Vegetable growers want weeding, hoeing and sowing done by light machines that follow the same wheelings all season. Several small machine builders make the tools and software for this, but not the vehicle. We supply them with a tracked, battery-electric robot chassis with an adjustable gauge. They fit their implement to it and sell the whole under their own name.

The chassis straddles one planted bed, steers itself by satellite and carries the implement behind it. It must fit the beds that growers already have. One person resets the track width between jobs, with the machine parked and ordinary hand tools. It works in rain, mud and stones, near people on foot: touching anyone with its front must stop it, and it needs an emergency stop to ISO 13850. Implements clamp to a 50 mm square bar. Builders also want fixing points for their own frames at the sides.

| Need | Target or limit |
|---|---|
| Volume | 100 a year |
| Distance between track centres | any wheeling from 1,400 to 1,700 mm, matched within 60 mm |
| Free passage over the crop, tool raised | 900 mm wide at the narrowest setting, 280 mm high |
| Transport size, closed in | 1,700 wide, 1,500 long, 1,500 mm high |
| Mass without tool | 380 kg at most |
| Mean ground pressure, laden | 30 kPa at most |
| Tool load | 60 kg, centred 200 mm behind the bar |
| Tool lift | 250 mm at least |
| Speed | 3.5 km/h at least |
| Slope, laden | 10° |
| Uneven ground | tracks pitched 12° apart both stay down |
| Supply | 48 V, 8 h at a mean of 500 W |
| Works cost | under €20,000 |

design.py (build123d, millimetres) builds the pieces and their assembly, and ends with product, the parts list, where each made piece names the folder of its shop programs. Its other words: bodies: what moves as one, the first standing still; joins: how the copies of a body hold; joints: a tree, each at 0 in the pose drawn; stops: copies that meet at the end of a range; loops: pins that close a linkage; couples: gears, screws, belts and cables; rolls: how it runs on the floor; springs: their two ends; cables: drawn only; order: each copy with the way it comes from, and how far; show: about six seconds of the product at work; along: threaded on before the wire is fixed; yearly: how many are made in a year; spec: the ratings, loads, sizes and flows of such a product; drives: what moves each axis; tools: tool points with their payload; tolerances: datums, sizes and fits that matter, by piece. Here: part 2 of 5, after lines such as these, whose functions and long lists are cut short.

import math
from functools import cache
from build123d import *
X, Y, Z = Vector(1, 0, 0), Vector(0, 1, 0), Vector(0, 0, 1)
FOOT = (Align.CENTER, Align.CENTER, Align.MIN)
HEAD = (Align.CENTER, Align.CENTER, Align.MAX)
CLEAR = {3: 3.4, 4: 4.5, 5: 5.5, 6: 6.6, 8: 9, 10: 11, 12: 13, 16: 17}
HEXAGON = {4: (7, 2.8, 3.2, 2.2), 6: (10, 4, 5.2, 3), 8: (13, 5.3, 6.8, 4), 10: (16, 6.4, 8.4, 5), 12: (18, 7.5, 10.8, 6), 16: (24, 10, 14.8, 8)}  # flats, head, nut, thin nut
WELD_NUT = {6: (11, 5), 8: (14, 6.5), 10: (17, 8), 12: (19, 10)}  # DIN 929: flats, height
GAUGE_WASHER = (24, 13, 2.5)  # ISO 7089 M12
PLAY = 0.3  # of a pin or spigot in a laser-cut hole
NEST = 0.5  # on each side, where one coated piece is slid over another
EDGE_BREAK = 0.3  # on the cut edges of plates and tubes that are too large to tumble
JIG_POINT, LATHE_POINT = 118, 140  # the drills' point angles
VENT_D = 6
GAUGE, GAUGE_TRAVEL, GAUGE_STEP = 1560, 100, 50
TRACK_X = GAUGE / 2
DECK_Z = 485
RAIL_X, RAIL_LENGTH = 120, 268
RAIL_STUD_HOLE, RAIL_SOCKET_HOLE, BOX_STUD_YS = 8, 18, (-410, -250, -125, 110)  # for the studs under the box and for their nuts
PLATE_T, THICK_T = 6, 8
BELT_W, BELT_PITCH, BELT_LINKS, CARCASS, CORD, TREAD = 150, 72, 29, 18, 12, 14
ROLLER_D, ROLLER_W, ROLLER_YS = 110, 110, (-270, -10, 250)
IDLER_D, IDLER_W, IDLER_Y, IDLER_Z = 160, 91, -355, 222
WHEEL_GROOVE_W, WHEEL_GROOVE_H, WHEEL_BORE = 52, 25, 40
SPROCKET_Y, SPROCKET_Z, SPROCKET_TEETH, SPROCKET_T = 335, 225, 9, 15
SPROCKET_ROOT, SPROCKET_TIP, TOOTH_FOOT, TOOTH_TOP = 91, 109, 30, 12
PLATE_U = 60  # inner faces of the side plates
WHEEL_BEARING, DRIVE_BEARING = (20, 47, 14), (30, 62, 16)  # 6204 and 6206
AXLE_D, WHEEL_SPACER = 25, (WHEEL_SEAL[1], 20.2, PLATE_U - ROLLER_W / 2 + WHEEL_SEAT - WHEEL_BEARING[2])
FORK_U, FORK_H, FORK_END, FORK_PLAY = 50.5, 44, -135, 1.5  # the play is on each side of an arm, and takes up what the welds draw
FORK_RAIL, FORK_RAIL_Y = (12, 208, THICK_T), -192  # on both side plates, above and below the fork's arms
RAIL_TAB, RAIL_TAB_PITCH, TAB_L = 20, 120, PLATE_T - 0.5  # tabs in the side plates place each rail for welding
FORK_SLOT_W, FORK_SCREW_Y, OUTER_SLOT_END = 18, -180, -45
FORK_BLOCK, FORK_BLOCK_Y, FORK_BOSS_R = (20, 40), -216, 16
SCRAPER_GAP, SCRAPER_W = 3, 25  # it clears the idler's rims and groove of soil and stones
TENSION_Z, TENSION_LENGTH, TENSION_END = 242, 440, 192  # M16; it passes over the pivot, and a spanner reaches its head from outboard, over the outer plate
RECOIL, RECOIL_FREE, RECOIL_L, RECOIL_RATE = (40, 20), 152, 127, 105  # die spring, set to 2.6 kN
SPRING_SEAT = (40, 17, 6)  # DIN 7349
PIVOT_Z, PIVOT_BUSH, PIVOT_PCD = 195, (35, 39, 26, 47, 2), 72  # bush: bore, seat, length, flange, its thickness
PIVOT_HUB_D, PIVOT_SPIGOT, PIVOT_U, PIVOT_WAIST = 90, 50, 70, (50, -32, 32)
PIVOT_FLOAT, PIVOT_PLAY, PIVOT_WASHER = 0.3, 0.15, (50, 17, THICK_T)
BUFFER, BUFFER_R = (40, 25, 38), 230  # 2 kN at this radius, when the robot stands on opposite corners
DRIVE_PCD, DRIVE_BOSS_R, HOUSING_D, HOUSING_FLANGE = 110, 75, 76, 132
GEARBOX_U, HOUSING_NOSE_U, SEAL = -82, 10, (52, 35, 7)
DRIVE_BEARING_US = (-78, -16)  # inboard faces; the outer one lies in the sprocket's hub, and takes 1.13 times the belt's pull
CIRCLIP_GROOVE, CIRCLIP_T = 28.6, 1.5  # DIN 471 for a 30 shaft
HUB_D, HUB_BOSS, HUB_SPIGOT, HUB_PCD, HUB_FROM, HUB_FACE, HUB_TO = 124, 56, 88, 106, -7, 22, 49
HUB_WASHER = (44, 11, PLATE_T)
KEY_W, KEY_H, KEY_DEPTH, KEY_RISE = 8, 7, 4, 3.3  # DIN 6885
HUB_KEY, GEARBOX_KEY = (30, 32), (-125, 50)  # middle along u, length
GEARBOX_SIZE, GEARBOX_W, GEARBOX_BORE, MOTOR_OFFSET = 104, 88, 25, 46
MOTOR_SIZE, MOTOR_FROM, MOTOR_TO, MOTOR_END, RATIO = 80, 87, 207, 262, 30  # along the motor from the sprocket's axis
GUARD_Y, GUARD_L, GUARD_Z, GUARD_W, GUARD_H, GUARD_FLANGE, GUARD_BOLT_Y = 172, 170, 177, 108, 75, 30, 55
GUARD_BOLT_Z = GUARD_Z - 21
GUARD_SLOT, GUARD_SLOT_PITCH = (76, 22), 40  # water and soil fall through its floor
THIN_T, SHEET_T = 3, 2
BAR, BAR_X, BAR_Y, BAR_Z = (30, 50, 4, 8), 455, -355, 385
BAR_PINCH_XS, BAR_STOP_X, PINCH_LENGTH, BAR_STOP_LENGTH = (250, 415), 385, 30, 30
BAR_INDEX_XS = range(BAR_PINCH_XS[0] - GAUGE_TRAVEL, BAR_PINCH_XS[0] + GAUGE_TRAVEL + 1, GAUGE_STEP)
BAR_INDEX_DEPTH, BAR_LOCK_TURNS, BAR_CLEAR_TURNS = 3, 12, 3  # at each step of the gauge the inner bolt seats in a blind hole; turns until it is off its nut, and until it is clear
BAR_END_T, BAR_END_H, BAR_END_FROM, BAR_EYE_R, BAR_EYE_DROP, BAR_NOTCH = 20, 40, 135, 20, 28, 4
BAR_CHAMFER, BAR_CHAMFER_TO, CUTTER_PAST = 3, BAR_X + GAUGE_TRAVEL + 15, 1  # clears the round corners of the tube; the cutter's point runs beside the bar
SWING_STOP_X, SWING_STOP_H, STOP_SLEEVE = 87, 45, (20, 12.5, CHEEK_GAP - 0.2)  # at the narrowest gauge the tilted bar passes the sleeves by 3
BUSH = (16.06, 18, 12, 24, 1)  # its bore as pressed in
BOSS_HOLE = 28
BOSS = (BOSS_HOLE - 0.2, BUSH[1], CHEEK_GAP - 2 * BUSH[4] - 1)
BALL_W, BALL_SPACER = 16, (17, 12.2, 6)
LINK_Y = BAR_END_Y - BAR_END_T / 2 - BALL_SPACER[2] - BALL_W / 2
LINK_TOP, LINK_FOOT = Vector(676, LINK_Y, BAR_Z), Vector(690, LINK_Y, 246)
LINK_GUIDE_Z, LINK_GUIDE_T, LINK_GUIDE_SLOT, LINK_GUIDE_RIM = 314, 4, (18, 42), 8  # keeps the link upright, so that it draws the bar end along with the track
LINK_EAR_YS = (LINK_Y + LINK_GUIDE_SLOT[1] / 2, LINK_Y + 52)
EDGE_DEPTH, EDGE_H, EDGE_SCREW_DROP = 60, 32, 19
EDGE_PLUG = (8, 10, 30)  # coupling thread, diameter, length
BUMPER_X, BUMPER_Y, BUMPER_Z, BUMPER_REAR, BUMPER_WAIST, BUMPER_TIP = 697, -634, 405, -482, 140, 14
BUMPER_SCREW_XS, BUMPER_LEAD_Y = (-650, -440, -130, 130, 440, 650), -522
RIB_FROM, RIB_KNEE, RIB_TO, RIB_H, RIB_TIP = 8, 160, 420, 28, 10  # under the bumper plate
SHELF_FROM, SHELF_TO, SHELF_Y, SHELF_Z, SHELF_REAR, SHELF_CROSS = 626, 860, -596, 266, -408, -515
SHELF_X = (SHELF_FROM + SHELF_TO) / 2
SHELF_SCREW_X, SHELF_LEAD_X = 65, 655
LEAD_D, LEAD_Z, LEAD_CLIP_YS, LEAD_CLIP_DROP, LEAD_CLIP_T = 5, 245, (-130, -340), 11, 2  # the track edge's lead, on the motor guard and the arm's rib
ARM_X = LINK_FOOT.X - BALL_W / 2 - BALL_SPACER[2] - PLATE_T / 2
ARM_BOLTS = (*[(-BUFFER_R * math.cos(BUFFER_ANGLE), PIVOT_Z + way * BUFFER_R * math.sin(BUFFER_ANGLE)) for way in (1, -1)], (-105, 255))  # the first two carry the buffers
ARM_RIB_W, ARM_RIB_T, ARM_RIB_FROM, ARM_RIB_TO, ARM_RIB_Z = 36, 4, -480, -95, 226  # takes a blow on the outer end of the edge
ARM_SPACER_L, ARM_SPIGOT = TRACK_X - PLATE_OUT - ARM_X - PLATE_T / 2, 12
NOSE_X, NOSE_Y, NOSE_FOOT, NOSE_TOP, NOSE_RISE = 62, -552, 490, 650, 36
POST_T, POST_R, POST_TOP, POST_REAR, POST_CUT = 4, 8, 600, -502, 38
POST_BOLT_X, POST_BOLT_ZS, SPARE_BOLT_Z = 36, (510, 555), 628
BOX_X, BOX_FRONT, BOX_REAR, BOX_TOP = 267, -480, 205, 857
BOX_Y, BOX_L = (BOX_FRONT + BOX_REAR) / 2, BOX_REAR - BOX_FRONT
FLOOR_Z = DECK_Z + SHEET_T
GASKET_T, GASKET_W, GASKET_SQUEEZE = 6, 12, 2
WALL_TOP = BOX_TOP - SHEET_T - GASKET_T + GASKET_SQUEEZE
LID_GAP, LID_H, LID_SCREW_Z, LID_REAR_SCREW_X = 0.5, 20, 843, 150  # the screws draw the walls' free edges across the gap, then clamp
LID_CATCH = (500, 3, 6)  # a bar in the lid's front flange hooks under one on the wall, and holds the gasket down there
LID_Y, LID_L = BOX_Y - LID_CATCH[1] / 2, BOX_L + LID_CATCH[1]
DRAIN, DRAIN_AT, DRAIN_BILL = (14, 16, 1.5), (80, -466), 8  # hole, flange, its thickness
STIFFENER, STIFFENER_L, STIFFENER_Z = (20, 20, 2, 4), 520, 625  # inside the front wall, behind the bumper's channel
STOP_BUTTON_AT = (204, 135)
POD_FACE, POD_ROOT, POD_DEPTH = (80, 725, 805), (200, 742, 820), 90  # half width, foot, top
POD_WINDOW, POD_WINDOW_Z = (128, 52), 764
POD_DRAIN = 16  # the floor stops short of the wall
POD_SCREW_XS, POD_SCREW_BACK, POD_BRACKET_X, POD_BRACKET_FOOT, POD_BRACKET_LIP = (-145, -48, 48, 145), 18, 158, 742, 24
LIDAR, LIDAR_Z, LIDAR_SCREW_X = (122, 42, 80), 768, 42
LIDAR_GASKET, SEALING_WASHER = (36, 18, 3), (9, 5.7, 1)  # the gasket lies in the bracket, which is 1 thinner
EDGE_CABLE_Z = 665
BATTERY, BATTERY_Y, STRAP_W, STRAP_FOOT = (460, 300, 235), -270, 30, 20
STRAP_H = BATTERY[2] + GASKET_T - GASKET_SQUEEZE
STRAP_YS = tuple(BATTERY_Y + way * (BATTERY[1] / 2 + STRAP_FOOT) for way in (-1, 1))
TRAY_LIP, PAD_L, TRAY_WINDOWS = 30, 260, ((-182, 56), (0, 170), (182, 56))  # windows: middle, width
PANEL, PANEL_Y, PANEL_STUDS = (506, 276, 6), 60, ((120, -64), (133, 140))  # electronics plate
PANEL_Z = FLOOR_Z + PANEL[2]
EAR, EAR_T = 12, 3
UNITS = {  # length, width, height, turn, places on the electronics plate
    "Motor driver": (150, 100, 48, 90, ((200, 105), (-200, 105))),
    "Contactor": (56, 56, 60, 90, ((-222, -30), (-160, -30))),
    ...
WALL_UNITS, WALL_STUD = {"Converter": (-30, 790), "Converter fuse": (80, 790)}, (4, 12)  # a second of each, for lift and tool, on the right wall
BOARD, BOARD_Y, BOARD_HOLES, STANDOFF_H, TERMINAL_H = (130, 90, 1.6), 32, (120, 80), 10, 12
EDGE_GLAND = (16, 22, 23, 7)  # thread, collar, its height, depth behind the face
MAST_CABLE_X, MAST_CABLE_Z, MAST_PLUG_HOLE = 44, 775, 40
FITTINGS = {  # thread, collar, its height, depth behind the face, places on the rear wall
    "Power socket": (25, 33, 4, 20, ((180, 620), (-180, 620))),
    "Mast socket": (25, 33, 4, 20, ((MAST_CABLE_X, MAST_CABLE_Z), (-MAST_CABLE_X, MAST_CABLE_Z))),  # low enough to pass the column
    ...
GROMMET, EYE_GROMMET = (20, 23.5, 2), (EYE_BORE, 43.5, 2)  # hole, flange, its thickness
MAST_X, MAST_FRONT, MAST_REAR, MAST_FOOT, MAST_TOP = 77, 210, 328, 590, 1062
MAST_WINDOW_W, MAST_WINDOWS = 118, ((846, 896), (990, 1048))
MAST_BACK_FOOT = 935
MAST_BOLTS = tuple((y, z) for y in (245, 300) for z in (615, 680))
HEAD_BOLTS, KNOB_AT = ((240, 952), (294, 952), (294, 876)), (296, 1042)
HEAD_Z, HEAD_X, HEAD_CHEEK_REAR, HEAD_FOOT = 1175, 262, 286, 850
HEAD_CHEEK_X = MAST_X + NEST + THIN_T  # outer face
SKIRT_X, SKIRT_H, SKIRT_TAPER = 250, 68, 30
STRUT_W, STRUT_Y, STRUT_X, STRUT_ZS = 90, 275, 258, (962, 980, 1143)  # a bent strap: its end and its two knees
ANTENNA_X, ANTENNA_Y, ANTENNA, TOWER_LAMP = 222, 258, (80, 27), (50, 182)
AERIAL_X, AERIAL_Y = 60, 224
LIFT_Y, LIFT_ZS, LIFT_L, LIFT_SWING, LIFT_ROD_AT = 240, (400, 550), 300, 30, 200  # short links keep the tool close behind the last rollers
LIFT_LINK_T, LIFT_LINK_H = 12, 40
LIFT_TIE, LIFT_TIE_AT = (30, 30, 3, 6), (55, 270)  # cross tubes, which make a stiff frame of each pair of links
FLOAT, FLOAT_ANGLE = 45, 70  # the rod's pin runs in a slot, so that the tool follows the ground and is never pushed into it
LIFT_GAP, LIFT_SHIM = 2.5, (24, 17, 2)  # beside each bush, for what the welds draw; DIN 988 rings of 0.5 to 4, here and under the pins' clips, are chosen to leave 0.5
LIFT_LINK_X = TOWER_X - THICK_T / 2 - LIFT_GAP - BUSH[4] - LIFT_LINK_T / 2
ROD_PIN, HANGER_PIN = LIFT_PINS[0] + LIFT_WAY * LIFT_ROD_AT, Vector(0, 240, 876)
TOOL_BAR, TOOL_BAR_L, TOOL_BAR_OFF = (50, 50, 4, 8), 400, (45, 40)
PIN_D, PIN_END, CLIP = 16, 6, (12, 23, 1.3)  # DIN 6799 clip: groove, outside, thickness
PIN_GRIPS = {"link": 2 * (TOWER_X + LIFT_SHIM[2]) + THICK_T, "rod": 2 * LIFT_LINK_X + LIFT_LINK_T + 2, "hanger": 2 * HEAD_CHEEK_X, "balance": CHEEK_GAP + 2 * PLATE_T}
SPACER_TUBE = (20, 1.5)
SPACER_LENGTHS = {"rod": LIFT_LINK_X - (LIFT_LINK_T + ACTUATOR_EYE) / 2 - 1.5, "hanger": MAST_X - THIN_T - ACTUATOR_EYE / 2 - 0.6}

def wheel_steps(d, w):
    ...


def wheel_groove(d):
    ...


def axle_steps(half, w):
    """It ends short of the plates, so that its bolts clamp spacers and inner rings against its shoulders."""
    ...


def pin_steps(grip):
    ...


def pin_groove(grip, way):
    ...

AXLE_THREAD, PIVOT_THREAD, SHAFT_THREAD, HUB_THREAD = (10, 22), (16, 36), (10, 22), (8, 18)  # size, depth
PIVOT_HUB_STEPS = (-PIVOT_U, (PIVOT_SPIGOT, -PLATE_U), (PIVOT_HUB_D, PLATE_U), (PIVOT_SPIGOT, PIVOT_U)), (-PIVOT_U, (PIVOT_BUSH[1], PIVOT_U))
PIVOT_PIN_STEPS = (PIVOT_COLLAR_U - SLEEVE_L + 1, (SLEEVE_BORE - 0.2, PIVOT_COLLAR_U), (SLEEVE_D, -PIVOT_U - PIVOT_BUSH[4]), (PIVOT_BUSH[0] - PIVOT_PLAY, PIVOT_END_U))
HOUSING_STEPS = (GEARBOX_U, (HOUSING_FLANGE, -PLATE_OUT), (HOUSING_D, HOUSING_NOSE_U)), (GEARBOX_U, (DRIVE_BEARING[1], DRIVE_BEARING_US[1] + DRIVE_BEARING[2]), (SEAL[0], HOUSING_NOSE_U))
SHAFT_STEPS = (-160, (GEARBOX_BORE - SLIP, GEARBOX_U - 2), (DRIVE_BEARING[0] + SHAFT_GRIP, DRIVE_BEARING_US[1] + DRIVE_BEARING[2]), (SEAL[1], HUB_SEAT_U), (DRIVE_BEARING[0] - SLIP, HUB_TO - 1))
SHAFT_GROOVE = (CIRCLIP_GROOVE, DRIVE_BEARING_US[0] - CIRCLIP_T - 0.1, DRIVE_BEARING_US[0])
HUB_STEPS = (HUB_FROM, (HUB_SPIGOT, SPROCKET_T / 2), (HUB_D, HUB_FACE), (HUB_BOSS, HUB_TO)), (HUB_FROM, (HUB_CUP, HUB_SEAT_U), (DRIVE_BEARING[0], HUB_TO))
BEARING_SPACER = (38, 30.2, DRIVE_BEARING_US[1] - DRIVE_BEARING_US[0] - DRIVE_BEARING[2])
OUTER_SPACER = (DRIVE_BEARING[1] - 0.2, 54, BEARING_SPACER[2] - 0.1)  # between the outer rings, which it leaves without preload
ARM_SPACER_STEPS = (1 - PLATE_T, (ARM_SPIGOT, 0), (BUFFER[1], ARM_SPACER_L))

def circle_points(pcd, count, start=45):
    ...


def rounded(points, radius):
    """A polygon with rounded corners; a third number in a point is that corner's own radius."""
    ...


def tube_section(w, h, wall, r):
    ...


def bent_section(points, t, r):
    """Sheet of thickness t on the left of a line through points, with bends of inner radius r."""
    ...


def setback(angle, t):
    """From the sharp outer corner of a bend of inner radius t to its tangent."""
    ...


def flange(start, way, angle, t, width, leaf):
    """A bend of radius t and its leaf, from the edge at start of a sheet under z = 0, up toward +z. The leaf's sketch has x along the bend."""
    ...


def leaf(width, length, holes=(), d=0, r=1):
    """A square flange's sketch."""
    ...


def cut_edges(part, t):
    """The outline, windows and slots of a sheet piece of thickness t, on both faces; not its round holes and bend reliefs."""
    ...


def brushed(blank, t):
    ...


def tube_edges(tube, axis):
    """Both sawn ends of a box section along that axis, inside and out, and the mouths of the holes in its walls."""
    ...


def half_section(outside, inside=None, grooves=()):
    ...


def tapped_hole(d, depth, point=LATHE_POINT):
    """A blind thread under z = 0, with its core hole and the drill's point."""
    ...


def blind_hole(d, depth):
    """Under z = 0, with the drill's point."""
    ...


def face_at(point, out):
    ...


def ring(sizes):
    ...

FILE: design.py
def make_fork_rail():
    """The side plate's face lies on x = 0."""
    with BuildPart() as rail:
        with BuildSketch():
            Rectangle(*FORK_RAIL[:2], align=(Align.MAX, Align.CENTER))
            with GridLocations(0, RAIL_TAB_PITCH, 1, 2):
                Rectangle(2 * TAB_L, RAIL_TAB)
        extrude(amount=FORK_RAIL[2] / 2, both=True)
    return rail.part


def make_fork_arm():
    rear, half = FORK_END - IDLER_Y, FORK_H / 2
    with BuildPart() as arm:
        with BuildSketch():
            add(rounded([(-half, -half, half - 1), (rear, -half), (rear, half), (-half, half, half - 1)], 4))
            Circle(CLEAR[10] / 2, mode=Mode.SUBTRACT)
            with Locations((FORK_SCREW_Y - IDLER_Y, 0)):
                Circle(8 / 2, mode=Mode.SUBTRACT)  # this screw's head only ends the fork's travel
        extrude(amount=THICK_T / 2, both=True)
    return arm.part


def make_fork_block():
    """y is the height, from the idler's axis."""
    half, screw = FORK_BLOCK[1] / 2, TENSION_Z - IDLER_Z
    side = [(FORK_U, -half, 0), (FORK_U, half, 0), (2 * FORK_BOSS_R, half), (FORK_BOSS_R - 2, screw + FORK_BOSS_R)]
    with BuildPart() as block:
        with BuildSketch():
            add(rounded(side + [(-x, *rest) for x, *rest in side[::-1]], 10))
            with Locations((0, screw)):
                Circle(16 / 2, mode=Mode.SUBTRACT)
        extrude(amount=FORK_BLOCK[0] / 2, both=True)
    return block.part


def make_idler_scraper():
    """y runs rearward from the idler's axis."""
    rim, tongue = IDLER_D / 2 + SCRAPER_GAP, WHEEL_GROOVE_W / 2 - SCRAPER_GAP
    side = [(FORK_U, rim + SCRAPER_W, 0), (FORK_U, rim, 0), (tongue, rim, 1), (tongue, rim - WHEEL_GROOVE_H)]
    with BuildPart() as scraper:
        with BuildSketch():
            add(rounded(side + [(-x, *rest) for x, *rest in side[::-1]], 2))
        extrude(amount=PLATE_T / 2, both=True)
    return scraper.part


def wheel(d, w):
    with BuildPart() as part:
        revolve(half_section(*wheel_steps(d, w), [wheel_groove(d)]), Axis.Z)
    return part.part


def make_road_roller():
    return wheel(ROLLER_D, ROLLER_W)


def make_idler():
    return wheel(IDLER_D, IDLER_W)


def tapped_shaft(steps, thread):
    with BuildPart() as part:
        revolve(half_section(steps), Axis.Z)
        with Locations(face_at(Z * steps[0], -Z), face_at(Z * steps[-1][1], Z)):
            add(tapped_hole(*thread), mode=Mode.SUBTRACT)
    return part.part


def make_roller_axle():
    return tapped_shaft(axle_steps(PLATE_U, ROLLER_W), AXLE_THREAD)


def make_idler_axle():
    return tapped_shaft(axle_steps(FORK_U, IDLER_W), AXLE_THREAD)


def make_wheel_spacer():
    return ring(WHEEL_SPACER)


def make_pivot_pin():
    return tapped_shaft(PIVOT_PIN_STEPS, PIVOT_THREAD)


def make_pivot_hub():
    with BuildPart() as hub:
        revolve(half_section(*PIVOT_HUB_STEPS, [PIVOT_WAIST]), Axis.Z)
        with Locations(*[face_at((x, y, way * PLATE_U), Z * way) for way in (1, -1) for x, y in circle_points(PIVOT_PCD, 4, 0)]):
            add(tapped_hole(*HUB_THREAD, JIG_POINT), mode=Mode.SUBTRACT)
    return hub.part


def make_bearing_housing():
    with BuildPart() as housing:
        revolve(half_section(*HOUSING_STEPS), Axis.Z)
        for d, start in ((10, 0), (8, 45)):  # threads for the inner plate, and for the gear motor, which comes off inboard
            with Locations(*circle_points(DRIVE_PCD, 4, start)):
                Hole(d / 2, -GEARBOX_U)
    return housing.part


def make_bearing_spacer():
    return ring(BEARING_SPACER)


def make_outer_spacer():
    return ring(OUTER_SPACER)


def make_drive_shaft():
    with BuildPart() as shaft:
        revolve(half_section(SHAFT_STEPS, None, [SHAFT_GROOVE]), Axis.Z)
        with Locations((0, 0, SHAFT_STEPS[-1][1])):
            add(tapped_hole(*SHAFT_THREAD), mode=Mode.SUBTRACT)
        for (middle, length), d in ((HUB_KEY, DRIVE_BEARING[0]), (GEARBOX_KEY, GEARBOX_BORE)):
            with BuildSketch(Plane.YZ.offset(d / 2 - KEY_DEPTH)):
                with Locations((0, middle)):
                    SlotOverall(length, KEY_W, rotation=90)
            extrude(amount=KEY_H, mode=Mode.SUBTRACT)
    return shaft.part


def make_sprocket_hub():
    with BuildPart() as hub:
        revolve(half_section(*HUB_STEPS), Axis.Z)
        Box(DRIVE_BEARING[0] / 2 + KEY_RISE, KEY_W, 2 * HUB_TO, align=(Align.MIN, Align.CENTER, Align.CENTER), mode=Mode.SUBTRACT)
        with Locations(*circle_points(HUB_PCD, 6, 30)):
            Cylinder(8 / 2, HUB_TO, align=FOOT, mode=Mode.SUBTRACT)
    return hub.part


def make_sprocket():
    with BuildPart() as sprocket:
        with BuildSketch():
            Circle(SPROCKET_ROOT)
            with PolarLocations(0, SPROCKET_TEETH):
                add(rounded([(SPROCKET_ROOT - 3, -TOOTH_FOOT / 2, 0), (SPROCKET_TIP, -TOOTH_TOP / 2), (SPROCKET_TIP, TOOTH_TOP / 2), (SPROCKET_ROOT - 3, TOOTH_FOOT / 2, 0)], 5))
            Circle((HUB_SPIGOT + PLAY) / 2, mode=Mode.SUBTRACT)
            with Locations(*circle_points(HUB_PCD, 6, 30)):
                Circle(CLEAR[8] / 2, mode=Mode.SUBTRACT)
        extrude(amount=SPROCKET_T / 2, both=True)
    return sprocket.part


def washer(d, bore, t):
    with BuildPart() as part:
        with BuildSketch():
            Circle(d / 2)
            Circle(bore / 2, mode=Mode.SUBTRACT)
        extrude(amount=t)
    return part.part


def make_hub_washer():
    return washer(*HUB_WASHER)


def make_pivot_washer():
    return washer(*PIVOT_WASHER)


def make_motor_guard():
    with BuildPart() as guard:
        extrude(Plane.XZ * bent_section([(-GUARD_W, GUARD_H), (-GUARD_W, -THIN_T), (-THIN_T, -THIN_T), (-THIN_T, -GUARD_FLANGE)], THIN_T, THIN_T), GUARD_L / 2, both=True)
        with BuildSketch(Plane.YZ):
            with Locations((0, GUARD_BOLT_Z - GUARD_Z)), GridLocations(2 * GUARD_BOLT_Y, 0, 2, 1):
                Circle(CLEAR[6] / 2)
        extrude(amount=-THIN_T, mode=Mode.SUBTRACT)
        with BuildSketch():
            with Locations((-GUARD_W / 2, 0)), GridLocations(0, GUARD_SLOT_PITCH, 1, 4):
                SlotOverall(*GUARD_SLOT)
        extrude(amount=-THIN_T, mode=Mode.SUBTRACT)
        with BuildSketch(Plane.YZ.offset(-GUARD_W)):
            with Locations((0, LEAD_Z - LEAD_CLIP_DROP - GUARD_Z)):
                Circle(5 / 2)
        extrude(amount=THIN_T, mode=Mode.SUBTRACT)
    return guard.part


# ================================================================ balance bar


def make_balance_tube():
    with BuildPart() as tube:
        extrude(Plane.YZ * tube_section(*BAR), BAR_X, both=True)
        Cylinder(BOSS_HOLE / 2, BAR[0], rotation=(90, 0, 0), mode=Mode.SUBTRACT)
        with BuildSketch(Plane.XZ):
            with Locations(*[(s * x, 0) for s in (1, -1) for x in BAR_PINCH_XS]):
                Circle(CLEAR[10] / 2)
        extrude(amount=BAR[0], mode=Mode.SUBTRACT)
        with GridLocations(2 * BAR_STOP_X, 0, 2, 1):
            Cylinder(CLEAR[10] / 2, BAR[1], align=FOOT, mode=Mode.SUBTRACT)
        chamfer(tube_edges(tube, Axis.X), EDGE_BREAK)
    return tube.part


def make_balance_boss():
    return ring(BOSS)


def bar_end_blank():
    half, eye, reach = BAR_END_H / 2, LINK_TOP.X, GAUGE_TRAVEL + 10 / 2
    with BuildPart() as blank:
        with BuildSketch():
            add(rounded([(BAR_END_FROM, -half, 4), (eye - 60, -half), (eye - 12, -BAR_EYE_DROP, 30), (eye + BAR_EYE_R, -BAR_EYE_DROP, 17), (eye + BAR_EYE_R, half - 10, 14), (eye - 36, half), (BAR_END_FROM, half, 4)], 100))
            with Locations((BAR_STOP_X, half)):
                Rectangle(2 * reach, 2 * BAR_NOTCH, mode=Mode.SUBTRACT)  # the stop bolt runs here
            with Locations((eye, 0)):
                Circle(12 / 2, mode=Mode.SUBTRACT)
        extrude(amount=BAR_END_T / 2, both=True)
    return blank.part


def make_bar_end():
    run_out = BAR_CHAMFER + CUTTER_PAST - 0.02
    with BuildPart() as bar:
        add(brushed(bar_end_blank(), BAR_END_T))
        with BuildSketch(Plane.YZ.offset(BAR_END_FROM)):
            with GridLocations(BAR_END_H, BAR_END_T, 2, 2):
                RegularPolygon(BAR_CHAMFER, 4)
        extrude(amount=BAR_CHAMFER_TO - BAR_END_FROM, mode=Mode.SUBTRACT)
        with Locations(*[face_at((BAR_CHAMFER_TO, up * BAR_END_H / 2, way * (BAR_END_T / 2 + CUTTER_PAST)), Y * up) for up in (1, -1) for way in (1, -1)]):
            Cone(0, run_out, run_out, align=HEAD, mode=Mode.SUBTRACT)  # where the cutter runs out
        with Locations(*[face_at((x, 0, way * BAR_END_T / 2), Z * way) for way in (1, -1) for x in BAR_INDEX_XS]):  # in both faces, so that it serves on either side
            add(blind_hole(CLEAR[10], BAR_INDEX_DEPTH), mode=Mode.SUBTRACT)
    return bar.part


def make_link_guide():
    """The link's axis passes the origin."""
    (w, length), rim = LINK_GUIDE_SLOT, LINK_GUIDE_RIM
    half, front, rear = w / 2 + rim, -length / 2 - rim, LINK_EAR_YS[1] - LINK_Y
    with BuildPart() as guide:
        with BuildSketch():
            add(rounded([(-half, front, half - 1), (half, front, half - 1), (half, length / 2, 15), (0, rear), (-half, rear)], 3))
            SlotOverall(length, w, rotation=90, mode=Mode.SUBTRACT)
        extrude(amount=LINK_GUIDE_T / 2, both=True)
    return guide.part


def make_stop_sleeve():
    return ring(STOP_SLEEVE)


def make_ball_spacer():
    return ring(BALL_SPACER)


def pin(grip):
    with BuildPart() as part:
        revolve(half_section(pin_steps(grip), None, [pin_groove(grip, way) for way in (1, -1)]), Axis.Z)
    return part.part


def make_balance_pin():
    return pin(PIN_GRIPS["balance"])


# ================================================================ bumpers: their plates lie face down, x across, y rearward of the lip's face


def edge_lip(width, screw_xs, lead_x):
    """The lip that a safety edge is screwed to; the edge's plug passes the largest hole."""
    bend = setback(90, THIN_T)
    with BuildSketch() as lip:
        add(leaf(width, EDGE_H - bend, [(x, EDGE_SCREW_DROP - bend) for x in screw_xs], CLEAR[5]))
        with Locations((lead_x, EDGE_SCREW_DROP - bend)):
            Circle(EDGE_PLUG[1] / 2 + 1, mode=Mode.SUBTRACT)
    return flange((0, bend, 0), (0, -1), 90, THIN_T, width, lip.sketch)


def bumper_plate_blank():
    front, rear = setback(90, THIN_T), BUMPER_REAR - BUMPER_Y
    half = [(BUMPER_X, front, 0), (BUMPER_X, front + BUMPER_TIP, 4), (BUMPER_WAIST, rear)]
    with BuildPart() as plate:
        with BuildSketch():
            add(rounded(half + [(-x, *rest) for x, *rest in half[::-1]], 60))
            with Locations((0, BUMPER_LEAD_Y - BUMPER_Y)):
                Circle(GROMMET[0] / 2, mode=Mode.SUBTRACT)  # lead and drain
        extrude(amount=-THIN_T)
        add(edge_lip(2 * BUMPER_X, BUMPER_SCREW_XS, 0))
    return plate.part


def make_bumper_plate():
    return brushed(bumper_plate_blank(), THIN_T)


def bumper_rib_blank():
    """y is the height, from the plate's underside."""
    with BuildPart() as rib:
        with BuildSketch():
            add(rounded([(RIB_FROM, 0, 0), (RIB_FROM, -RIB_H), (RIB_KNEE, -RIB_H, 100), (RIB_TO, -RIB_TIP), (RIB_TO, 0, 0)], 5))
            with Locations((BUMPER_SCREW_XS[3], THIN_T - EDGE_SCREW_DROP)):
                Circle(4, mode=Mode.SUBTRACT)  # the key reaches the edge's screw through it
        extrude(amount=PLATE_T / 2, both=True)
    return rib.part


def make_bumper_rib():
    return brushed(bumper_rib_blank(), PLATE_T)


def shelf(side):
    front, cross, rear, half = setback(90, THIN_T), SHELF_CROSS - SHELF_Y, SHELF_REAR - SHELF_Y, SHELF_TO - SHELF_X
    inner, belt = SHELF_FROM + 14 - SHELF_X, TRACK_X - BELT_W / 2 - 10 - SHELF_X
    outline = [(-half, front, 0), (half, front, 0), (half, cross - 30), (half - 40, cross), (belt, cross, 15), (belt, rear), (inner, rear - 8), (inner, 40), (-half, 30)]
    with BuildPart() as plate:
        with BuildSketch():
            add(rounded([(-side * x, *rest) for x, *rest in outline], 6))
        extrude(amount=-THIN_T)
        add(edge_lip(2 * half, (-SHELF_SCREW_X, SHELF_SCREW_X), side * (SHELF_LEAD_X - SHELF_X)))
    return plate.part


def make_left_shelf():
    return shelf(1)


def make_right_shelf():
    return shelf(-1)


def bumper_arm_blank():
    top, nose, low = SHELF_Z - THIN_T, SHELF_Y + 26, ARM_RIB_Z - 10
    (y0, _), (y1, z1), (y2, z2) = ARM_BOLTS
    (front, rear), ear = LINK_EAR_YS, LINK_GUIDE_Z - LINK_GUIDE_T / 2
    with BuildPart() as arm:
        with BuildSketch():
            add(rounded([(nose, top, 0), (nose, top - 24, 6), (-400, 205, 60), (-300, 205, 40), (y1 - 20, z1 - 18), (y1 + 20, z1 - 18), (y1 + 50, low, 30), (y2 + 18, low, 6), (y2 + 18, z2 + 18),
                         (rear + 20, z2 + 18), (rear, ear, 0), (front, ear, 0), (front, top, 4)], 14))
            with Locations(*ARM_BOLTS):
                Circle(CLEAR[10] / 2, mode=Mode.SUBTRACT)
            with Locations((LINK_Y, LINK_FOOT.Z)):
                Circle((12 + PLAY) / 2, mode=Mode.SUBTRACT)
        extrude(amount=PLATE_T / 2, both=True)
    return arm.part


def make_bumper_arm():
    return brushed(bumper_arm_blank(), PLATE_T)


def arm_rib_blank():
    """x runs outward from the arm's inboard face."""
    with BuildPart() as rib:
        with BuildSketch():
            add(rounded([(0, ARM_RIB_FROM, 0), (0, ARM_RIB_TO, 0), (-ARM_RIB_W, ARM_RIB_TO, 15), (-ARM_RIB_W, ARM_RIB_FROM + 60, 30), (-8, ARM_RIB_FROM)], 4))
            with Locations(*[(SHELF_LEAD_X - LEAD_CLIP_DROP - ARM_X + PLATE_T / 2, y) for y in LEAD_CLIP_YS]):
                Circle(5 / 2, mode=Mode.SUBTRACT)
        extrude(amount=ARM_RIB_T / 2, both=True)
    return rib.part


def make_arm_rib():
    return brushed(arm_rib_blank(), ARM_RIB_T)


def make_arm_spacer():
    with BuildPart() as spacer:
        revolve(half_section(ARM_SPACER_STEPS), Axis.Z)
        with Locations((0, 0, ARM_SPACER_L)):
            add(tapped_hole(*AXLE_THREAD), mode=Mode.SUBTRACT)
    return spacer.part


def make_bumper_post():
    half, front = NOSE_X + POST_T + NEST, NOSE_Y - POST_T
    with BuildPart() as post:
        extrude(Plane.XY.offset(BUMPER_Z) * bent_section([(-half, POST_REAR), (-half, front), (half, front), (half, POST_REAR)], POST_T, POST_R), POST_TOP - BUMPER_Z)
        extrude(Plane.YZ * rounded([(POST_REAR, POST_TOP), (POST_REAR - POST_CUT + 8, POST_TOP), (POST_REAR, POST_TOP - POST_CUT)], 0), half, both=True, mode=Mode.SUBTRACT)
        with BuildSketch(Plane.XZ):
            with Locations(*[(s * POST_BOLT_X, z) for s in (1, -1) for z in POST_BOLT_ZS]):
                Circle(CLEAR[6] / 2)
        extrude(amount=-front, mode=Mode.SUBTRACT)
    return post.part


NOSE_BOLTS = [(s * POST_BOLT_X, z) for s in (1, -1) for z in (*POST_BOLT_ZS, SPARE_BOLT_Z)]


def make_nose_channel():
    knee = NOSE_Y + 20
    with BuildPart() as channel:
        extrude(Plane.XY.offset(NOSE_FOOT) * bent_section([(-NOSE_X, BOX_FRONT), (-NOSE_X, NOSE_Y), (NOSE_X, NOSE_Y), (NOSE_X, BOX_FRONT)], POST_T, POST_R - POST_T + 1), NOSE_TOP + NOSE_RISE - NOSE_FOOT)
        extrude(Plane.YZ * rounded([(NOSE_Y, NOSE_TOP), (knee, NOSE_TOP), (BOX_FRONT, NOSE_TOP + NOSE_RISE), (NOSE_Y, NOSE_TOP + NOSE_RISE)], 0), NOSE_X, both=True, mode=Mode.SUBTRACT)
        with BuildSketch(Plane.XZ):
            with Locations(*NOSE_BOLTS):
                Circle(CLEAR[6] / 2)
        extrude(amount=-NOSE_Y, mode=Mode.SUBTRACT)
    return channel.part


# ================================================================ box
# No bolt passes the floor: flush studs are clinched in it, upward for what it carries and downward for the rails, and coated over
FLOOR_STUDS = [(s * x, y) for x, y in (*[(RAIL_X, y) for y in STRAP_YS], *PANEL_STUDS) for s in (1, -1)]
BOX_STUDS = [(s * RAIL_X, y) for y in BOX_STUD_YS for s in (1, -1)]
CLINCH_STUD, STUD_HOLE = (6, 16), 7  # M6, the largest that clinches in 2 mm sheet; its head lies in the sheet and is left out
CLINCH = {4: (5.4, 7.9), 5: (6.4, 8.7)}  # hole, body
BLIND_NUT = (7, 11, 8)  # barrel, height, depth of thread


def box_tub_blank():
    with BuildPart() as tub:
        extrude(Plane.XZ.offset(-BOX_Y) * bent_section([(-BOX_X, WALL_TOP), (-BOX_X, DECK_Z), (BOX_X, DECK_Z), (BOX_X, WALL_TOP)], SHEET_T, SHEET_T), BOX_L / 2, both=True)
        with Locations(*[(x, y, DECK_Z) for x, y in FLOOR_STUDS + BOX_STUDS]):
            Hole(CLINCH_STUD[0] / 2, SHEET_T)
        with Locations((0, BOX_Y, LID_SCREW_Z)):
            Cylinder(CLINCH[5][0] / 2, 2 * BOX_X, rotation=(0, 90, 0), mode=Mode.SUBTRACT)
        with Locations(*[face_at(p, X) for p in WALL_STUDS]):
            Hole(WALL_STUD[0] / 2, SHEET_T)
        with Locations((0, DRAIN_AT[1], DECK_Z)), GridLocations(2 * DRAIN_AT[0], 0, 2, 1):
            Hole(DRAIN[0] / 2, SHEET_T)
    return tub.part


def make_box_tub():
    return brushed(box_tub_blank(), SHEET_T)


def end_wall(holes):
    half = BOX_X - SHEET_T
    with BuildPart() as wall:
        with BuildSketch():
            add(rounded([(-half, FLOOR_Z), (half, FLOOR_Z), (half, WALL_TOP, 0), (-half, WALL_TOP, 0)], SHEET_T))
            for d, places in holes:
                with Locations(*places):
                    Circle(d / 2, mode=Mode.SUBTRACT)
        extrude(amount=SHEET_T)
    return wall.part


def lidar_holes(socket):
    return [(CLEAR[5], [(s * LIDAR_SCREW_X, LIDAR_Z) for s in (1, -1)]), (socket, [(0, LIDAR_Z)])]


def front_wall_blank():
    return end_wall([*lidar_holes(LIDAR_GASKET[1]), (EDGE_GLAND[0] + PLAY, [(0, EDGE_CABLE_Z)])])


def make_front_wall():
    return brushed(front_wall_blank(), SHEET_T)


def make_box_stiffener():
    with BuildPart() as tube:
        extrude(Plane.YZ * tube_section(*STIFFENER), STIFFENER_L / 2, both=True)
    return tube.part


def make_lidar_gasket():
    return washer(*LIDAR_GASKET)


def rear_wall_blank():
    return end_wall([*[(sizes[0] + PLAY, sizes[4]) for sizes in FITTINGS.values()], (CLINCH[5][0], [(s * LID_REAR_SCREW_X, LID_SCREW_Z) for s in (1, -1)])])


def make_rear_wall():
    return brushed(rear_wall_blank(), SHEET_T)

def lid_blank():
    """Face down: x runs to the robot's right."""
    w, l, aft = BOX_X + LID_GAP - SHEET_T, LID_L / 2 + LID_GAP - SHEET_T, BOX_Y - LID_Y
    bend = setback(90, SHEET_T)
    drop, ear = BOX_TOP - LID_SCREW_Z - bend, SHEET_T - 0.2
    with BuildPart() as lid:
        with BuildSketch():
            Rectangle(2 * w, 2 * l)
            with Locations((-STOP_BUTTON_AT[0], STOP_BUTTON_AT[1] - LID_Y)):
                Circle(22.3 / 2, mode=Mode.SUBTRACT)
        extrude(amount=-SHEET_T)
        for way, reach, half, screws in (((1, 0), w, l, (-aft,)), ((-1, 0), w, l, (aft,)), ((0, -1), l, w, ()), ((0, 1), l, w, (-LID_REAR_SCREW_X, LID_REAR_SCREW_X))):
            add(flange((way[0] * reach, way[1] * reach, 0), way, 90, SHEET_T, 2 * half - 2, leaf(2 * (half + ear), LID_H - bend, [(x, drop) for x in screws], CLEAR[5], 0)))
    return lid.part


def make_lid():
    return brushed(lid_blank(), SHEET_T)


def make_lid_catch():
    with BuildPart() as bar:
        Box(*LID_CATCH)
    return bar.part


def make_lid_gasket():
    w, l = 2 * (BOX_X + LID_GAP), LID_L + 2 * LID_GAP
    with BuildPart() as gasket:
        with BuildSketch():
            RectangleRounded(w, l, 2)
            RectangleRounded(w - 2 * GASKET_W, l - 2 * GASKET_W, 4, mode=Mode.SUBTRACT)
        extrude(amount=GASKET_T)
    return gasket.part


POD_Z = (POD_FACE[1] + POD_FACE[2]) / 2
POD_FLARE, POD_LIFT, POD_RISE = (root - face for root, face in zip(POD_ROOT, POD_FACE))
POD_SLOPE = math.degrees(math.atan2(POD_RISE, POD_DEPTH))


def pod_blank():
    """Its face lies under z = 0, y is up, and the four leaves fold back toward the box."""
    t, half_w, half_h, seam = SHEET_T, POD_FACE[0], (POD_FACE[2] - POD_FACE[1]) / 2, SHEET_T + 0.6
    side = math.degrees(math.atan2(POD_DEPTH, POD_FLARE))
    top, under = 90 - POD_SLOPE, 90 + math.degrees(math.atan2(POD_LIFT, POD_DEPTH))
    w, high, low = half_w - setback(side, t), half_h - setback(top, t), half_h - setback(under, t)
    with BuildPart() as pod:
        with BuildSketch():
            add(rounded([(-w, -low), (w, -low), (w, high), (-w, high)], 0))
            with Locations((0, POD_WINDOW_Z - POD_Z)):
                RectangleRounded(*POD_WINDOW, 4, mode=Mode.SUBTRACT)
        extrude(amount=-t)
        for way, reach, angle, rise, gap in ((1, high, top, POD_RISE, 0.8), (-1, low, under, POD_LIFT, POD_DRAIN)):
            run, bend = math.hypot(POD_DEPTH, rise), setback(angle, t)
            near, far, end = half_w + POD_FLARE * bend / run, POD_ROOT[0] - POD_FLARE * gap / run, run - bend - gap
            with BuildSketch(mode=Mode.PRIVATE) as roof:
                add(rounded([(-near, 0), (near, 0), (far, end), (-far, end)], 0))
                if way > 0:
                    with Locations(*[(x, run - bend - POD_SCREW_BACK) for x in POD_SCREW_XS]):
                        Circle(CLEAR[4] / 2, mode=Mode.SUBTRACT)
            add(flange((0, way * reach, 0), (0, way), angle, t, 2 * w - 2, roof.sketch))
        run, bend = math.hypot(POD_DEPTH, POD_FLARE), setback(side, t)
        cheek = [(seam - half_h + 0.6, 0), (half_h - seam, 0), (half_h + POD_RISE - seam - 0.4, run - bend - 3), (POD_LIFT - half_h + seam + 0.2, run - bend - 3)]
        for way in (1, -1):
            add(flange((way * w, 0, 0), (way, 0), side, t, 2 * low - 2, rounded([(-way * y, s) for y, s in cheek], 0)))
    return pod.part


def make_pod():
    return brushed(pod_blank(), SHEET_T)


POD_ROOF_WAY = Vector(0, -math.cos(math.radians(POD_SLOPE)), -math.sin(math.radians(POD_SLOPE)))
POD_ROOF_UP = POD_ROOF_WAY.cross(X)
POD_SCREWS = [Vector(x, BOX_FRONT, POD_ROOT[2]) + POD_ROOF_WAY * POD_SCREW_BACK for x in POD_SCREW_XS]


def pod_bracket_blank():
    """Its back lies under z = 0, against the wall; y is the height."""
    t, angle, slope = SHEET_T, 90 + POD_SLOPE, math.radians(POD_SLOPE)
    bend = setback(angle, t)
    top = POD_ROOT[2] - t / math.cos(slope) - bend
    with BuildPart() as bracket:
        with BuildSketch():
            add(rounded([(-POD_BRACKET_X, POD_BRACKET_FOOT), (POD_BRACKET_X, POD_BRACKET_FOOT), (POD_BRACKET_X, top, 0), (-POD_BRACKET_X, top, 0)], 6))
            for d, places in lidar_holes(LIDAR_GASKET[0] + 2):
                with Locations(*places):
                    Circle(d / 2, mode=Mode.SUBTRACT)
        extrude(amount=-t)
        screws = [(x, POD_SCREW_BACK - bend - t * math.tan(slope)) for x in POD_SCREW_XS]
        add(flange((0, top, 0), (0, 1), angle, t, 2 * POD_BRACKET_X, leaf(2 * POD_BRACKET_X, POD_BRACKET_LIP - 2, screws, CLINCH[4][0], 3)))
    return bracket.part


def make_pod_bracket():
    return brushed(pod_bracket_blank(), SHEET_T)


def battery_tray_blank():
    half = BATTERY[0] / 2 + 2 * SHEET_T + 0.5
    with BuildPart() as tray:
        extrude(Plane.XZ * bent_section([(-half, TRAY_LIP), (-half, 0), (half, 0), (half, TRAY_LIP)], SHEET_T, SHEET_T), BATTERY[1] / 2 + STRAP_FOOT + 13, both=True)
        with GridLocations(2 * RAIL_X, STRAP_YS[1] - STRAP_YS[0], 2, 2):
            Hole(STUD_HOLE / 2, SHEET_T)
        with BuildSketch():
            for x, w in TRAY_WINDOWS:
                with Locations((x, 0)):
                    RectangleRounded(w, PAD_L, 15)
        extrude(amount=SHEET_T, mode=Mode.SUBTRACT)
    return tray.part


def make_battery_tray():
    return brushed(battery_tray_blank(), SHEET_T)


def battery_strap_blank():
    half, end, high = BATTERY[1] / 2 + 0.5, BATTERY[1] / 2 + STRAP_FOOT + 13, STRAP_H
    with BuildPart() as strap:
        extrude(Plane.YZ * bent_section([(-end, 0), (-half, 0), (-half, high), (half, high), (half, 0), (end, 0)], SHEET_T, SHEET_T), STRAP_W / 2, both=True)
        with GridLocations(0, STRAP_YS[1] - STRAP_YS[0], 1, 2):
            Hole(STUD_HOLE / 2, SHEET_T)
    return strap.part


def make_battery_strap():
    return brushed(battery_strap_blank(), SHEET_T)


def make_strap_pad():
    with BuildPart() as pad:
        with BuildSketch():
            RectangleRounded(STRAP_W, PAD_L, 3)
        extrude(amount=GASKET_T)
    return pad.part


def unit_ears(length, width):
    return [(way * (length + EAR) / 2, y) for way in (1, -1) for y in ((-width / 2 + 10, width / 2 - 10) if width > 80 else (0,))]


def unit_places(name):
    return [Location((x, y, PANEL_Z), UNITS[name][3]) for x, y in UNITS[name][4]]


def wall_place(name):
    return Plane(origin=(SHEET_T - BOX_X, *WALL_UNITS[name]), z_dir=X, x_dir=-Y).location


WALL_STUDS = [(wall_place(name) * Pos(x, y)).position for name in WALL_UNITS for x, y in unit_ears(*UNITS[name][:2])]
UNIT_SCREWS = [(place * Pos(x, y, EAR_T)).position for name, sizes in UNITS.items() for place in unit_places(name) for x, y in unit_ears(*sizes[:2])]
BOARD_POSTS = [(a * BOARD_HOLES[0] / 2, BOARD_Y + b * BOARD_HOLES[1] / 2) for a in (1, -1) for b in (1, -1)]


def electronics_plate_blank():
    with BuildPart() as plate:
        with BuildSketch():
            with Locations((0, PANEL_Y)):
                RectangleRounded(*PANEL[:2], 8)
            for d, places in ((STUD_HOLE, FLOOR_STUDS[4:]), (4, [(p.X, p.Y) for p in UNIT_SCREWS]), (3, BOARD_POSTS)):
                with Locations(*places):
                    Circle(d / 2, mode=Mode.SUBTRACT)
        extrude(amount=PANEL[2])
    return plate.part


def make_electronics_plate():
    return brushed(electronics_plate_blank(), PANEL[2])


def make_io_board():
    with BuildPart() as board:
        with BuildSketch():
            Rectangle(*BOARD[:2])
            with GridLocations(*BOARD_HOLES, 2, 2):
                Circle(3.2 / 2, mode=Mode.SUBTRACT)
        extrude(amount=BOARD[2])
    return board.part


# ================================================================ mast


def mast_column_blank():
    with BuildPart() as column:
        extrude(Plane.XY.offset(MAST_FOOT) * bent_section([(-MAST_X, MAST_REAR), (-MAST_X, MAST_FRONT), (MAST_X, MAST_FRONT), (MAST_X, MAST_REAR)], THIN_T, THIN_T), MAST_TOP - MAST_FOOT)
        with BuildSketch(Plane.XZ):
            for low, high in MAST_WINDOWS:
                with Locations((0, (low + high) / 2)):
                    RectangleRounded(MAST_WINDOW_W, high - low, 6)
            with Locations((0, MAST_CABLE_Z)), GridLocations(2 * MAST_CABLE_X, 0, 2, 1):
                Circle(MAST_PLUG_HOLE / 2)
        extrude(amount=-MAST_REAR, mode=Mode.SUBTRACT)
        with BuildSketch(Plane.YZ):
            for d, places in ((CLEAR[8], MAST_BOLTS), (CLEAR[6], (*HEAD_BOLTS, KNOB_AT)), (PIN_D + PLAY, [(HANGER_PIN.Y, HANGER_PIN.Z)])):
                with Locations(*places):
                    Circle(d / 2)
        extrude(amount=MAST_X, both=True, mode=Mode.SUBTRACT)
    return column.part


def make_mast_column():
    return brushed(mast_column_blank(), THIN_T)


def make_mast_back():
    with BuildPart() as back:
        Box(2 * (MAST_X - THIN_T), MAST_TOP - MAST_BACK_FOOT, THIN_T, align=FOOT)
    return back.part


def head_cheek_blank():
    top, rear = HEAD_Z - THIN_T, HEAD_CHEEK_REAR
    with BuildPart() as cheek:
        with BuildSketch():
            add(rounded([(MAST_FRONT + 1, top, 0), (MAST_FRONT + 1, HEAD_FOOT), (MAST_REAR, HEAD_FOOT), (MAST_REAR, MAST_TOP), (rear, MAST_TOP + 20), (rear, top, 0)], 8))
            with Locations(*HEAD_BOLTS, KNOB_AT):
                Circle(CLEAR[6] / 2, mode=Mode.SUBTRACT)
            with Locations((HANGER_PIN.Y, HANGER_PIN.Z)):
                Circle((PIN_D + 2 * PLAY) / 2, mode=Mode.SUBTRACT)
        extrude(amount=THIN_T / 2, both=True)
    return cheek.part


def make_head_cheek():
    return brushed(head_cheek_blank(), THIN_T)


HEAD_HOLES = [(16.3, [(s * ANTENNA_X, ANTENNA_Y) for s in (1, -1)]), (22.3, [(0, ANTENNA_Y)]), (6.3, [(s * AERIAL_X, AERIAL_Y) for s in (1, -1)])]


def head_bar_blank():
    """Face down; y is the robot's."""
    bend = setback(90, THIN_T)
    rear = MAST_REAR - bend
    with BuildPart() as bar:
        with BuildSketch():
            half = [(HEAD_X - 22, MAST_FRONT - 4), (HEAD_X, STRUT_Y - STRUT_W / 2 - 4), (HEAD_X, rear, 3), (SKIRT_X, rear, 0)]
            add(rounded(half + [(-x, *rest) for x, *rest in half[::-1]], 8))
            for d, places in HEAD_HOLES:
                with Locations(*places):
                    Circle(d / 2, mode=Mode.SUBTRACT)
        extrude(amount=-THIN_T)
        skirt = [(SKIRT_X, 0, 0), (SKIRT_X, SKIRT_H - bend - SKIRT_TAPER), (SKIRT_X - SKIRT_TAPER, SKIRT_H - bend)]
        add(flange((0, rear, 0), (0, 1), 90, THIN_T, 2 * SKIRT_X, rounded(skirt + [(-x, *rest) for x, *rest in skirt[::-1]], 6)))
    return bar.part


def make_head_bar():
    with BuildPart() as bar:
        add(head_bar_blank())
        for skirt in (True, False):
            chamfer([edge for edge in cut_edges(bar.part, THIN_T) if (edge.center().Z > THIN_T) == skirt], EDGE_BREAK)
    return bar.part


def make_head_strut():
    foot, (end, low, high) = HEAD_CHEEK_X + THIN_T, STRUT_ZS
    with BuildPart() as strut:
        extrude(Plane.XZ * bent_section([(foot, end), (foot, low), (STRUT_X, high), (STRUT_X, HEAD_Z - THIN_T)], THIN_T, THIN_T), STRUT_W / 2, both=True)
    return strut.part


# ================================================================ tool lift


def link_blank(slotted):
    with BuildPart() as bar:
        with BuildSketch():
            with Locations((LIFT_L / 2, 0)):
                SlotCenterToCenter(LIFT_L, LIFT_LINK_H)
            with Locations((0, 0), (LIFT_L, 0)):
                Circle(BUSH[1] / 2, mode=Mode.SUBTRACT)
            if slotted:
                with Locations(Location((LIFT_ROD_AT, 0), -FLOAT_ANGLE)), Locations((FLOAT / 2, 0)):
                    SlotCenterToCenter(FLOAT, PIN_D + PLAY + 2 * LIFT_LINK_T + 1)
                    SlotOverall(FLOAT + PIN_D, PIN_D + PLAY, mode=Mode.SUBTRACT)
        extrude(amount=LIFT_LINK_T / 2, both=True)
    return bar.part


def make_lift_link():
    return brushed(link_blank(slotted=True), LIFT_LINK_T)


def make_top_link():
    return brushed(link_blank(slotted=False), LIFT_LINK_T)


def make_link_tie():
    with BuildPart() as tie:
        extrude(tube_section(*LIFT_TIE), LIFT_LINK_X - LIFT_LINK_T / 2, both=True)
        Cylinder(VENT_D / 2, LIFT_TIE[1], rotation=(90, 0, 0), align=FOOT, mode=Mode.SUBTRACT)  # vent and drain
    return tie.part


def make_hitch_plate():
    high, (y, z) = LIFT_ZS[1] - LIFT_ZS[0], TOOL_BAR_OFF
    with BuildPart() as plate:
        with BuildSketch():
            add(rounded([(-22, -22), (40, -22), (y + 42, z - 42), (y + 42, z + 42), (14, high + 22), (-22, high + 22)], 16))
            with Locations((0, 0), (0, high)):
                Circle((PIN_D + PLAY) / 2, mode=Mode.SUBTRACT)
            with Locations((y, z)):
                RectangleRounded(TOOL_BAR[0] + PLAY, TOOL_BAR[1] + PLAY, TOOL_BAR[3], mode=Mode.SUBTRACT)
        extrude(amount=THICK_T / 2, both=True)
    return plate.part


def make_tool_bar():
    with BuildPart() as bar:
        extrude(Plane.YZ * tube_section(*TOOL_BAR), TOOL_BAR_L / 2, both=True)  # 50 square, for standard tine clamps
        chamfer(tube_edges(bar, Axis.X), EDGE_BREAK)
    return bar.part


def make_link_pin():
    return pin(PIN_GRIPS["link"])


def make_rod_pin():
    return pin(PIN_GRIPS["rod"])


def make_hanger_pin():
    return pin(PIN_GRIPS["hanger"])


def spacer_tube(kind):
    return washer(SPACER_TUBE[0], SPACER_TUBE[0] - 2 * SPACER_TUBE[1], SPACER_LENGTHS[kind])


def make_rod_spacer():
    return spacer_tube("rod")


def make_hanger_spacer():
    return spacer_tube("hanger")


# ================================================================ standard parts


def hexagon(flats, height, bore=0):
    with BuildPart() as part:
        with BuildSketch():
            RegularPolygon(flats / 2, 6, major_radius=False)
            if bore:
                Circle(bore / 2, mode=Mode.SUBTRACT)
        extrude(amount=height)
        revolve(Plane.XZ * rounded([(0, 0), (flats / 2, 0), (flats * 0.6, flats * 0.058), (flats * 0.6, height - flats * 0.058), (flats / 2, height), (0, height)], 0), Axis.Z, mode=Mode.INTERSECT)
    return part.part


@cache
def make_hex_bolt(d, length):
    with BuildPart() as bolt:
        add(hexagon(*HEXAGON[d][:2]))
        Cylinder(d / 2, length, align=HEAD)
    return bolt.part


@cache
def make_socket_screw(d, length, head_d, head_h, button=False):
    with BuildPart() as screw:
        Cylinder(head_d / 2, head_h, align=FOOT)
        fillet(screw.edges().sort_by(Axis.Z)[-1], head_h * (0.8 if button else 0.1))
        Cylinder(d / 2, length, align=HEAD)
        with BuildSketch(Plane.XY.offset(head_h)):
            RegularPolygon(d * 0.3, 6, major_radius=False)
        extrude(amount=-head_h / 2, mode=Mode.SUBTRACT)
    return screw.part


def make_cap_screw(d, length):
    return make_socket_screw(d, length, {4: 7, 5: 8.5, 8: 13}[d], d)


def make_button_screw(d, length):
    return make_socket_screw(d, length, {3: 5.7, 4: 7.6, 5: 9.5, 6: 10.5}[d], 0.55 * d, True)


def make_thin_nut(d):
    return hexagon(HEXAGON[d][0], HEXAGON[d][3], d)


def make_lock_nut(d):
    flats, _, height, _ = HEXAGON[d]
    with BuildPart() as nut:
        add(hexagon(flats, height, d))
        with Locations((0, 0, height)):
            add(washer(flats * 0.9, d, max(0.3 * d, 1.8)))
    return nut.part


def make_weld_nut(d):
    return hexagon(*WELD_NUT[d], d)


def make_clinch_nut(d, blind=False):
    with BuildPart() as nut:
        Cylinder(CLINCH[d][1] / 2, 2, align=FOOT)
        Cylinder(CLINCH[d][0] / 2, 0.9, align=HEAD)
        if blind:
            Cylinder(BLIND_NUT[0] / 2, BLIND_NUT[1], align=FOOT)
        Hole(d / 2, BLIND_NUT[2])
    return nut.part


def make_clinch_stud(d, length):
    with BuildPart() as stud:
        Cylinder(d / 2, length, align=FOOT)
        chamfer(stud.edges().group_by(Axis.Z)[-1], 0.1 * d)
    return stud.part


def make_plain_washer():
    return washer(*GAUGE_WASHER)


def make_spring_seat():
    return washer(*SPRING_SEAT)


def make_recoil_spring():
    """Flat wire; both ends are ground square."""
    (d, bore), wire, pitch = RECOIL, (8.4, 6.2), 8.5
    radius = (d + bore) / 4
    with BuildPart() as spring:
        with BuildLine():
            coil = Helix(pitch, RECOIL_L + pitch, radius, center=(0, 0, -pitch / 2))
        with BuildSketch(Plane.XZ):
            with Locations((radius, -pitch / 2)):
                Rectangle(*wire)
        sweep(path=coil, is_frenet=True)
        Box(d, d, RECOIL_L, align=FOOT, mode=Mode.INTERSECT)
    return spring.part


def make_lift_shim():
    return washer(*LIFT_SHIM)


def make_buffer():
    return washer(*BUFFER)


def make_sealing_washer():
    return washer(*SEALING_WASHER)


def make_standoff():
    with BuildPart() as post:
        add(hexagon(5.5, STANDOFF_H))
        Cylinder(3 / 2, 5, align=HEAD)
        with Locations((0, 0, STANDOFF_H)):
            Hole(3 / 2, 7)
    return post.part


def make_bearing_inner(bore, d, w):
    return washer(bore + 0.32 * (d - bore), bore, w)


def make_bearing_outer(bore, d, w):
    return washer(d, bore + 0.34 * (d - bore), w)


def make_bush(bore, d, length, flange_d, flange_t):
    with BuildPart() as bush:
        Cylinder(flange_d / 2, flange_t, align=FOOT)
        Cylinder(d / 2, length - flange_t, align=HEAD)
        Hole(bore / 2, length)
    return bush.part


def make_shaft_seal(d, bore, w):
    with BuildPart() as seal:
        revolve(Plane.XZ * rounded([(bore / 2, 0), (d / 2, 0), (d / 2, w), (d / 2 - 2, w), (d / 2 - 2, 2), (bore / 2 + 3, 2), (bore / 2 + 3, w - 1), (bore / 2, w - 1), (bore / 2, w - 2.5), (bore / 2 + 1, 2), (bore / 2, 1)], 0), Axis.Z)
    return seal.part


def open_ring(d, bore, t, gap):
    with BuildPart() as clip:
        add(washer(d, bore, t))
        Box(d, gap, t, align=(Align.MIN, Align.CENTER, Align.MIN), mode=Mode.SUBTRACT)
    return clip.part


def make_circlip():
    return open_ring(CIRCLIP_GROOVE + 7, CIRCLIP_GROOVE, CIRCLIP_T, 4.2)


def make_e_clip():
    return open_ring(CLIP[1], CLIP[0], CLIP[2], 10.4)


def make_key(length):
    with BuildPart() as key:
        with BuildSketch():
            SlotOverall(length, KEY_W)
        extrude(amount=KEY_H)
    return key.part


def make_tube_plug(w, h, wall, r):
    with BuildPart() as plug:
        with BuildSketch():
            RectangleRounded(w, h, r)
        extrude(amount=4)
        fillet(plug.edges().group_by(Axis.Z)[-1], 1.5)
        extrude(tube_section(w - 2 * wall, h - 2 * wall, 2, r - wall), -13)
    return plug.part


def make_grommet(sizes, panel, bores):
    hole, d, t = sizes
    with BuildPart() as grommet:
        with Locations((0, 0, t / 2), (0, 0, -panel - t / 2)):
            Cylinder(d / 2, t)
        Cylinder(hole / 2, panel, align=HEAD)
        for bore, x, y in bores:
            with Locations((x, y)):
                Hole(bore / 2, panel + t)
    return grommet.part


def make_drain_valve():
    """A grommet that ends in a pair of lips, which let water out and nothing in."""
    r, under = DRAIN[0] / 2, -SHEET_T - DRAIN[2]
    with BuildPart() as valve:
        add(make_grommet(DRAIN, SHEET_T, [(r, 0, 0)]))
        with Locations((0, 0, under)):
            Cone(r / 2, r - 1, DRAIN_BILL, align=HEAD)
            Box(r - 1, 0.3, DRAIN_BILL, align=HEAD, mode=Mode.SUBTRACT)
    return valve.part


def make_lead_clip():
    """The screw's hole lies at the origin; the lead runs along y."""
    r = LEAD_D / 2 + LEAD_CLIP_T
    with BuildPart() as clip:
        with BuildSketch(Plane.XZ):
            with Locations((-6, 0)):
                Rectangle(LEAD_CLIP_DROP + 6, LEAD_CLIP_T, align=Align.MIN)
            with Locations((LEAD_CLIP_DROP, r)):
                Circle(r - 0.1)
                Circle(LEAD_D / 2 + 0.1, mode=Mode.SUBTRACT)
        extrude(amount=5, both=True)
        Hole(CLEAR[5] / 2, LEAD_CLIP_T)
    return clip.part


def make_threaded_rod(d, length):
    with BuildPart() as rod:
        Cylinder(d / 2, length, align=HEAD)
    return rod.part


def make_star_knob():
    with BuildPart() as knob:
        with BuildSketch(Plane.XY.offset(10)) as star:
            Circle(16)
            with PolarLocations(18, 7):
                Circle(5, mode=Mode.SUBTRACT)
            fillet(star.vertices(), 1.5)
        extrude(amount=11)
        Cylinder(6, 10, align=FOOT)
        Cylinder(3, 12, align=HEAD)
    return knob.part


# ================================================================ bought units
# The gear motor: z is the sprocket's axis, with the mounting face at 0; the motor lies along x
MOTOR_PLANE = Plane.YZ.shift_origin((0, 0, -MOTOR_OFFSET))


def motor_round(d, start, end, bore=0):
    with BuildPart() as part:
        with BuildSketch(MOTOR_PLANE.offset(start)):
            Circle(d / 2)
            if bore:
                Circle(bore / 2, mode=Mode.SUBTRACT)
        extrude(amount=end - start)
    return part.part


def make_gearbox_case():
    with BuildPart() as case:
        with BuildSketch():
            RectangleRounded(GEARBOX_SIZE, GEARBOX_SIZE, 10)
        extrude(amount=-GEARBOX_W)
        fillet(case.edges().group_by(Axis.Z)[0], 5)
        Cylinder(DRIVE_BEARING[1] / 2 - 0.04, DRIVE_BEARING_US[0] - GEARBOX_U - 0.1, align=FOOT)  # pilot, which also keeps the bearing in
        add(motor_round(MOTOR_SIZE - 4, GEARBOX_SIZE / 2, MOTOR_FROM))  # planetary stage
        Cylinder(25, 2 * (DRIVE_BEARING_US[0] - GEARBOX_U), mode=Mode.SUBTRACT)
        Cylinder(21.05, GEARBOX_W - 4, align=HEAD, mode=Mode.SUBTRACT)
        with Locations((0, 0, -22)):
            Cylinder(46, 52, align=HEAD, mode=Mode.SUBTRACT)
        add(motor_round(30.1, 40, MOTOR_FROM), mode=Mode.SUBTRACT)
        with Locations(*circle_points(DRIVE_PCD, 4)):
            Cylinder(CLEAR[8] / 2, GEARBOX_W, align=HEAD, mode=Mode.SUBTRACT)
    return case.part
